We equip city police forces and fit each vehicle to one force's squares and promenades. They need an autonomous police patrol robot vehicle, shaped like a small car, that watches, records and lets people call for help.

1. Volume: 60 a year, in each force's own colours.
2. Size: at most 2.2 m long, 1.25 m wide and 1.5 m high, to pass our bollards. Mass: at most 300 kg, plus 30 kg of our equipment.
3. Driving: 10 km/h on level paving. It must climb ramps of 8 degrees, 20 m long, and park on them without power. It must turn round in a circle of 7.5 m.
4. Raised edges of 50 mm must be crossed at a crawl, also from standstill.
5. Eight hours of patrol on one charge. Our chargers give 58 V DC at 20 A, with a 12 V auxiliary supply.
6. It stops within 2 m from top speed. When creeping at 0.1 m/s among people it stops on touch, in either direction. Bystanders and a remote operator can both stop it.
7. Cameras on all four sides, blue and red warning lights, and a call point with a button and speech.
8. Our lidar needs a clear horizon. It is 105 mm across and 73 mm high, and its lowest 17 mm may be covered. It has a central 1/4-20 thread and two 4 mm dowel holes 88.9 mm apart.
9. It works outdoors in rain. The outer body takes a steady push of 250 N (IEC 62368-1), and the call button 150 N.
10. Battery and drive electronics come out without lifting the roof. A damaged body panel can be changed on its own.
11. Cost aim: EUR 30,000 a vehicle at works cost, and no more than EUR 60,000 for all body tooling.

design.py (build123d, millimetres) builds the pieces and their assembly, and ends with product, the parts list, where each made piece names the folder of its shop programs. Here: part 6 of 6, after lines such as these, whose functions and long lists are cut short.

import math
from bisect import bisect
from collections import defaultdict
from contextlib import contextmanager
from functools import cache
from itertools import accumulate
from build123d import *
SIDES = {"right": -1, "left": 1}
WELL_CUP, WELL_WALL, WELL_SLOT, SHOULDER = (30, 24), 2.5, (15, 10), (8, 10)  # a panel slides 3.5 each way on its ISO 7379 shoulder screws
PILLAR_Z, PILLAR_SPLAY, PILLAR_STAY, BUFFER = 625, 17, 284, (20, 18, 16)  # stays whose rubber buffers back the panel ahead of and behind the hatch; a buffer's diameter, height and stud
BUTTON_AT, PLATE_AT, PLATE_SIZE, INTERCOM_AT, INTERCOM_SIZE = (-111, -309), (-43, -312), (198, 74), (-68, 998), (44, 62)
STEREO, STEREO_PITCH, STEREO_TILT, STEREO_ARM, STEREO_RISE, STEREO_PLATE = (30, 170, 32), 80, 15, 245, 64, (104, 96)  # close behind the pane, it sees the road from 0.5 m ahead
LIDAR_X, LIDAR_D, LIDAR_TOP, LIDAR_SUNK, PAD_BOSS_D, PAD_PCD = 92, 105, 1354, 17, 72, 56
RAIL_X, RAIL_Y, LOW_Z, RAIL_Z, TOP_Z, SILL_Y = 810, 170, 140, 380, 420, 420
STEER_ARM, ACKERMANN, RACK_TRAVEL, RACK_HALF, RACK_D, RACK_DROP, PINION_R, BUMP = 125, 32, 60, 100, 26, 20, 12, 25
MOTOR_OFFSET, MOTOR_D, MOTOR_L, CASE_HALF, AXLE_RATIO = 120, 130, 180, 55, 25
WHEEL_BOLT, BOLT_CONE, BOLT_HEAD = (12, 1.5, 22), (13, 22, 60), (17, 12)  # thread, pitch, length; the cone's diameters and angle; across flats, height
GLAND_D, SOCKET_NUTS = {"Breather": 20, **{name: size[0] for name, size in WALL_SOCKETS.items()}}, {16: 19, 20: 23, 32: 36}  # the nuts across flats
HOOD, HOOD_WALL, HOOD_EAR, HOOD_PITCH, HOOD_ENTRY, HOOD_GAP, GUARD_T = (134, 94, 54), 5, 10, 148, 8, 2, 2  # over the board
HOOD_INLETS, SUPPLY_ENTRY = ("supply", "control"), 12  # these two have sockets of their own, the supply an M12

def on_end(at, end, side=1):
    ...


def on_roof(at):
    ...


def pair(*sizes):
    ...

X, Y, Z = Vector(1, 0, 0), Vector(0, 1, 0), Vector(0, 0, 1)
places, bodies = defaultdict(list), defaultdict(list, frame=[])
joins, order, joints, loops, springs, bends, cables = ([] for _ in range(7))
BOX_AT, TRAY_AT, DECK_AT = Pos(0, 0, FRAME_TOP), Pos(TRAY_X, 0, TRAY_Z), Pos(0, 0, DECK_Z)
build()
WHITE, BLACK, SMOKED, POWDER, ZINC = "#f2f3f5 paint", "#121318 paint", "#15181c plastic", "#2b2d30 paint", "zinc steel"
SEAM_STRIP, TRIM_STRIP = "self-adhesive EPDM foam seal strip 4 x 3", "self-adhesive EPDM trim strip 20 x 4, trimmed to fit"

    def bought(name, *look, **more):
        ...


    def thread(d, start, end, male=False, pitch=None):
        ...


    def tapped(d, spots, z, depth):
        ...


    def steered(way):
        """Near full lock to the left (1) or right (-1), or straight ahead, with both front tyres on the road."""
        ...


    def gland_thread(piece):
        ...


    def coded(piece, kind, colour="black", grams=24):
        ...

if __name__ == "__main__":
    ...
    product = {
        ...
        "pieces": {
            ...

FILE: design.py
            "Stereo camera": bought("infrared stereo depth camera, 87 x 58 degrees, USB 5 V 3 W, IP65", "black plastic", "aluminium", 170, threads=tapped(6, [(x, 0) for x in pair(STEREO_PITCH / 2)], 0, 14)),
            "Fan": bought("fan 80 x 25, 12 V 2 W, IP68", "black plastic", "PBT-GF30", 80),
            "Fan guard": bought("finger guard for a fan of 80", "black plastic", "PA6", 7),
            **coded("Plus socket", "single-pole socket 120 A, key A", "red", 45),
            **coded("Minus socket", "single-pole socket 120 A, key B", "black", 45),
            **coded("Isolator socket", "single-pole socket 120 A, key C", "orange", 45),
            **coded("Motor socket", "hybrid socket, three poles of 70 A and six for signals", "orange", 160),
            **coded("Charge line socket", "two-pole socket 30 A, key D", "blue", 28),
            **coded("Tray supply socket", "two-pole socket 30 A, key E", "grey", 28),
            **coded("Steering motor socket", "hybrid socket, three poles of 20 A and six for signals, key F", "orange", 28),
            **coded("Brake supply socket", "T-coded M12 socket, four poles of 12 A"),
            **coded("Parking brake socket", "L-coded M12 socket, four poles of 16 A"),
            **coded("Pilot socket", "K-coded M12 socket, five poles of 12 A", "blue"),
            **coded("Stop loop socket", "B-coded M12 socket, five poles of 4 A", "yellow"),
            **coded("Brake stop socket", "C-coded M12 socket, four poles of 4 A", "yellow"),
            **coded("Edge socket", "D-coded M12 socket, four poles of 4 A", "yellow"),
            **coded("Zone socket", "X-coded M12 socket, eight poles of 0.5 A", "yellow"),
            **coded("Encoder socket", "A-coded M12 socket, eight poles of 2 A", "grey"),
            **coded("Steering encoder socket", "A-coded M12 socket, twelve poles of 1.5 A", "grey"),
            **coded("Bus socket", "A-coded M12 socket for CAN, five poles of 4 A", "grey"),
            "Breather": bought("membrane vent plug M20, IP68", "black plastic", "PA6", 6, threads=gland_thread("Breather")),
            **{f"Socket nut M{d}": bought(f"panel nut M{d} x 1.5", "chrome", "brass", grams, threads=[thread(d, (0, 0, 0), (0, 0, 3), pitch=1.5)]) for d, grams in zip(SOCKET_NUTS, (3, 4, 8))},
            "Hood supply socket": bought("T-coded M12 panel socket, 12 A a pin, with O-ring and a 100 lead of 1.3 mm2 to a two-way JST VH plug of 10 A, IP67", "chrome", "brass", 18, threads=[thread(SUPPLY_ENTRY, (0, 0, 0), (0, 0, HOOD_WALL + 11), True, 1)]),
            "Hood supply nut": bought("panel nut M12 x 1", "chrome", "brass", 2, threads=[thread(SUPPLY_ENTRY, (0, 0, 0), (0, 0, 3), pitch=1)]),
            "Hood supply plug": bought("T-coded M12 cable plug, 12 A a pin, IP67", "black plastic", "PA6", 14, threads=[thread(SUPPLY_ENTRY, (0, 0, 0), (0, 0, 7), pitch=1)]),
            "Hood control socket": bought("eight-pole M8 panel socket, 1.5 A a pin, with O-ring and a 100 lead to an eight-way JST XH plug, IP67", "chrome", "brass", 10, threads=[thread(8, (0, 0, 0), (0, 0, HOOD_WALL + 11), True, 1)]),
            "Hood control plug": bought("eight-pole M8 cable plug, 1.5 A a pin, IP67", "grey plastic", "PA6", 6, threads=[thread(8, (0, 0, 0), (0, 0, 7), pitch=1)]),
            "Hood socket": bought("three-pole M8 panel socket, 4 A a pin, with O-ring and a 100 lead to a two-way JST XH plug of 3 A, IP67", "chrome", "brass", 9, threads=[thread(8, (0, 0, 0), (0, 0, HOOD_WALL + 11), True, 1)]),
            "Hood nut": bought("panel nut M8 x 1", "chrome", "brass", 1, threads=[thread(8, (0, 0, 0), (0, 0, 3), pitch=1)]),
            "Hood plug": bought("three-pole M8 cable plug, 4 A a pin, IP67", "black plastic", "PA6", 6, threads=[thread(8, (0, 0, 0), (0, 0, 7), pitch=1)]),
            "Hood splitter": bought("three-pole M8 Y-splitter with its two plugs, 4 A, IP67", "black plastic", "PA6", 12, threads=[thread(8, (0, 0, 0), (0, 0, 7), pitch=1)]),
            "Roof grommet": bought("split four-way cable grommet for a 40 hole, IP65", "black rubber", "rubber EPDM", 12),
            "Rubber mount": bought("rubber anti-vibration spacer 25 x 22, bore 10", "black rubber", "rubber NR", 11),
            "Panel buffer": bought("parabolic rubber buffer 20 x 18 with a stud M6 x 16", "black rubber", "rubber NR", 12, threads=[thread(6, (0, 0, 0), (0, 0, -BUFFER[2]), True)]),
            "Rubber washer": bought("rubber washer 10 x 20 x 2", "black rubber", "rubber NR", 1),
            "Lid gasket": bought("self-adhesive EPDM foam strip 10 x 4.8", "black rubber", "EPDM foam", 14),
            "Hood gasket": bought("self-adhesive EPDM foam strip 5 x 3", "black rubber", "EPDM foam", 1),
            "Cable clip 4": bought("stand-off cable clamp for 4 mm, to be bonded", "black plastic", "PA6", 2),
            "Cable clip 5": bought("stand-off cable clamp for 5 mm, to be bonded", "black plastic", "PA6", 2),
            "Cable clip 6": bought("stand-off cable clamp for 6 mm, to be bonded", "black plastic", "PA6", 2),
            "Cable clip 8": bought("stand-off cable clamp for 8 mm, to be bonded", "black plastic", "PA6", 2),
            "Cable clip 10": bought("stand-off cable clamp for 10 mm, to be bonded", "black plastic", "PA6", 2),
            "Cable clip 12": bought("stand-off cable clamp for 12 mm, to be bonded", "black plastic", "PA6", 2),
            "Hose clip": bought("stand-off cable clamp for 6 mm, short, to be bonded", "black plastic", "PA6", 2),
            "Right hatch seal": bought("self-adhesive EPDM foam seal strip 8 x 4.5", "black rubber", "EPDM foam", 14),
            "Left hatch seal": bought("self-adhesive EPDM foam seal strip 8 x 4.5", "black rubber", "EPDM foam", 14),
            "Right brow trim": bought(TRIM_STRIP, "black rubber", "rubber EPDM", 80),
            "Left brow trim": bought(TRIM_STRIP, "black rubber", "rubber EPDM", 80),
            "Right pillar seal": bought(SEAM_STRIP, "black rubber", "EPDM foam", 0.2),
            "Left pillar seal": bought(SEAM_STRIP, "black rubber", "EPDM foam", 0.2),
            "Tail seal": bought(SEAM_STRIP, "black rubber", "EPDM foam", 2),
            "Visor seal": bought("self-adhesive EPDM foam seal strip 8 x 3", "black rubber", "EPDM foam", 5),
            "Visor tape": bought("self-adhesive polycarbonate joining strip 20 x 1", SMOKED, "PC", 30),
            "Tube insert M6": bought("weld-in threaded end M6 for square tube 25 x 1.5", POWDER, "mild steel S235", 70, threads=tapped(6, [(0, 0)], 0, 20)),
            "Tube insert M8": bought("weld-in threaded end M8 for square tube 25 x 1.5", POWDER, "mild steel S235", 70, threads=tapped(8, [(0, 0)], 0, 20)),
            "Stay insert M6": bought("weld-in threaded end M6 for square tube 25 x 3", POWDER, "mild steel S235", 55, threads=tapped(6, [(0, 0)], 0, 20)),
            "Washer M6": bought("thick washer DIN 7349, 6.4 x 17 x 3", ZINC, "steel", 5),
            "Lid washer": bought("steel washer with a bonded EPDM face, 6.4 x 16 x 3", "stainless steel", "stainless steel", 2),
            "Panel washer": bought("steel washer with a bonded EPDM face, 8.4 x 17 x 3", "stainless steel", "stainless steel", 2),
            "Shoulder screw": bought("shoulder screw ISO 7379, 8 x 10, M6", "stainless steel", "stainless steel", 11, threads=[thread(6, (0, 0, -SHOULDER[1]), (0, 0, -SHOULDER[1] - 11), True)]),
            "Bearing washer": bought("small washer ISO 7092, 17 x 28 x 2.5", ZINC, "steel", 8),
            "Axle washer": bought("thick washer DIN 7349, 17 x 40 x 6", ZINC, "steel", 48),
            "Dowel": bought("ISO2338 4x8"),
            "Insert M6": bought("INSERT M6x12"),
            "Standoff": bought("STANDOFF M3x10"),
            "Stud M4x12": bought("STUD M4x12"),
            "Screw M3x8": bought("ISO4762 M3x8"),
            "Screw M4x10": bought("ISO4762 M4x10"),
            "Screw M4x20": bought("ISO4762 M4x20"),
            "Screw M4x35": bought("ISO4762 M4x35"),
            "Screw M6x12": bought("ISO4762 M6x12"),
            "Screw M6x16": bought("ISO4762 M6x16"),
            "Screw M6x20": bought("ISO4762 M6x20"),
            "Screw M6x35": bought("ISO4762 M6x35"),
            "Screw M6x40": bought("ISO4762 M6x40"),
            "Screw M6x50": bought("ISO4762 M6x50"),
            "Screw M6x55": bought("ISO4762 M6x55"),
            "Screw M6x60": bought("ISO4762 M6x60"),
            "Screw M8x20": bought("ISO4762 M8x20"),
            "Screw M8x25": bought("ISO4762 M8x25"),
            "Screw M8x60": bought("ISO4762 M8x60"),
            "Screw M8x65": bought("ISO4762 M8x65"),
            "Wheel bolt": bought("wheel bolt M12 x 1.5 x 22, 60 degree cone seat, hexagon 17, class 10.9", ZINC, "steel", 58, threads=[thread(WHEEL_BOLT[0], (0, 0, 0), (0, 0, -WHEEL_BOLT[2]), True, WHEEL_BOLT[1])]),
            "Screw M10x25": bought("ISO4762 M10x25"),
            "Screw M10x35": bought("ISO4762 M10x35"),
            "Screw M10x50": bought("ISO4762 M10x50"),
            "Screw M10x55": bought("ISO4762 M10x55"),
            "Lock nut M4": bought("ISO10511 M4"),
            "Lock nut M6": bought("ISO7040 M6"),
            "Lock nut M8": bought("ISO7040 M8"),
            "Lock nut M10": bought("ISO7040 M10"),
            "Lock nut M16": bought("ISO7040 M16"),
            "Thin nut M10": bought("ISO4035 M10"),
        },
        "bodies": bodies,
        "joins": joins,
        "joints": joints,
        "loops": loops,
        "springs": springs,
        "bends": bends,
        "couples": [
            # both rear wheels follow the differential's carrier, as they do only straight ahead
            *({"follows": f"rear {side} wheel", "drive": "drive", "ratio": 1, "between": [f"Half shaft-{n}", "Differential-1"], "unit": True} for n, side in enumerate(SIDES, 1)),
            {"follows": "motor rotor", "drive": "drive", "ratio": AXLE_RATIO, "between": ["Input gear-1", "Differential-1"], "unit": True},
            {"follows": "steering pinion", "drive": "steering rack", "ratio": math.degrees(1 / PINION_R), "between": ["Rack pinion-1", "Rack bar-1"], "unit": True}],
        "drives": [
            {"joint": "drive", "by": ["Motor stator-1", "Motor rotor-1"], "rated": 90, "peak": 185, "speed": 720, "brake": True},
            {"joint": "steering rack", "by": ["Steering motor-1", "Steering worm wheel-1"], "rated": 650, "peak": 1300, "speed": 60}],
        "rolls": {"along": X, "wheels": [[f"{end} {side} wheel", f"Tyre-{n}"] for n, (end, side) in enumerate(((e, s) for e in ("front", "rear") for s in SIDES), 1)], "driven_by": "rear right wheel"},
        "tools": [{"on": "Electronics tray-1", "at": TRAY_AT.position, "payload_kg": 30}],
        # 48 V, 80 A: battery, main fuse, isolator, contactor, traction controller (60 A peak).
        # Branch fuses, between isolator and contactor: 15 A to the converter, 15 A to the steering driver (10 A peak), 25 A to the charge relay.
        # Charging, 58 V 20 A: both poles of the socket are dead until the charger's own 12 V, on the plug's auxiliary pins and the pilot lead, closes the charge relay.
        # Nothing aboard need be alive for that: the charger wakes a pack that has cut off, and feeds the converter, so that the parking brake can be lifted. The plug's interlock pins hold the safety relay in a stop.
        # 12 V, 30 A: from the converter's fused outputs to the vehicle controller, the safety relay, the brake actuator (5 A) and the tray's fuse block.
        # The body only sheds rain and is open below: the control box and the board's hood are sealed, and every other unit is an IP65 type or better.
        # Traction controller: motor (phases and Hall sensors) and encoder. Steering driver: worm gear motor and absolute encoder. The brake actuator has its own driver, and hoses to the calipers.
        # Safety relay: both stop buttons and the radio stop in series, the sonar hub's zone output, both contact edges, the charge interlock, and the vehicle controller's heartbeat.
        # A stop is of category 1: at once the traction controller's quick stop and the brake actuator's wired input brake all four wheels at 3 m/s2;
        # after 1.2 s, at rest, the contactor, the parking brake's coil and the steering driver's torque-off input drop, so that neither drive has power.
        # With 0.1 s of delay it stops in 1.7 m from 10.4 km/h and in 0.46 m from 5 km/h; the sonar zones are 2.2 and 0.8 m long, and lidar and stereo camera slow it before that.
        # Within 0.3 m of an obstacle it creeps at 0.1 m/s: an edge's 2 mm of switching travel, 0.02 s and the braking take 5.7 mm, and the edges lead the wings by 9 and 6.
        # Vehicle controller: CAN to both drivers, the brake actuator and the computer; the charge relay's signal contact.
        # Computer: intercom, microphone, stereo camera, sonar hub, inertial unit, amplifier, lamp board; through the switch, the turret's cameras and lidar.
        # Lamp board, 4.5 A through an inlet of 10 A behind a way of 7.5 A: white strips, strobes, head and tail lamps and fans, each outlet fused below its 3 A; call button.
        "cables": cables,
        "order": order,
        "show": [
            {"light": True, "seconds": 0.5},
            {"move": {"drive": 360}, "seconds": 2, "steady": True},
            {"move": steered(1), "seconds": 1},
            {"move": steered(0), "seconds": 1},
            {"move": steered(-1), "seconds": 1},
            {"move": {**steered(0), "drive": 540}, "seconds": 1}],
        "spec": {"size": [1947, 1104, LIDAR_TOP], "grams": 230000, "volts": 48, "watts": 280, "run_hours": 8,
                 "loads": [{"on": "Nose-1", "newtons": 250, "way": -X, "at": on_end((0, RAIL_Z), 1).origin},  # IEC 62368-1, steady force on an outer enclosure
                           {"on": "Call button-1", "newtons": 150, "way": -on_roof(BUTTON_AT).z_dir, "at": on_roof(BUTTON_AT).origin}]},
    }
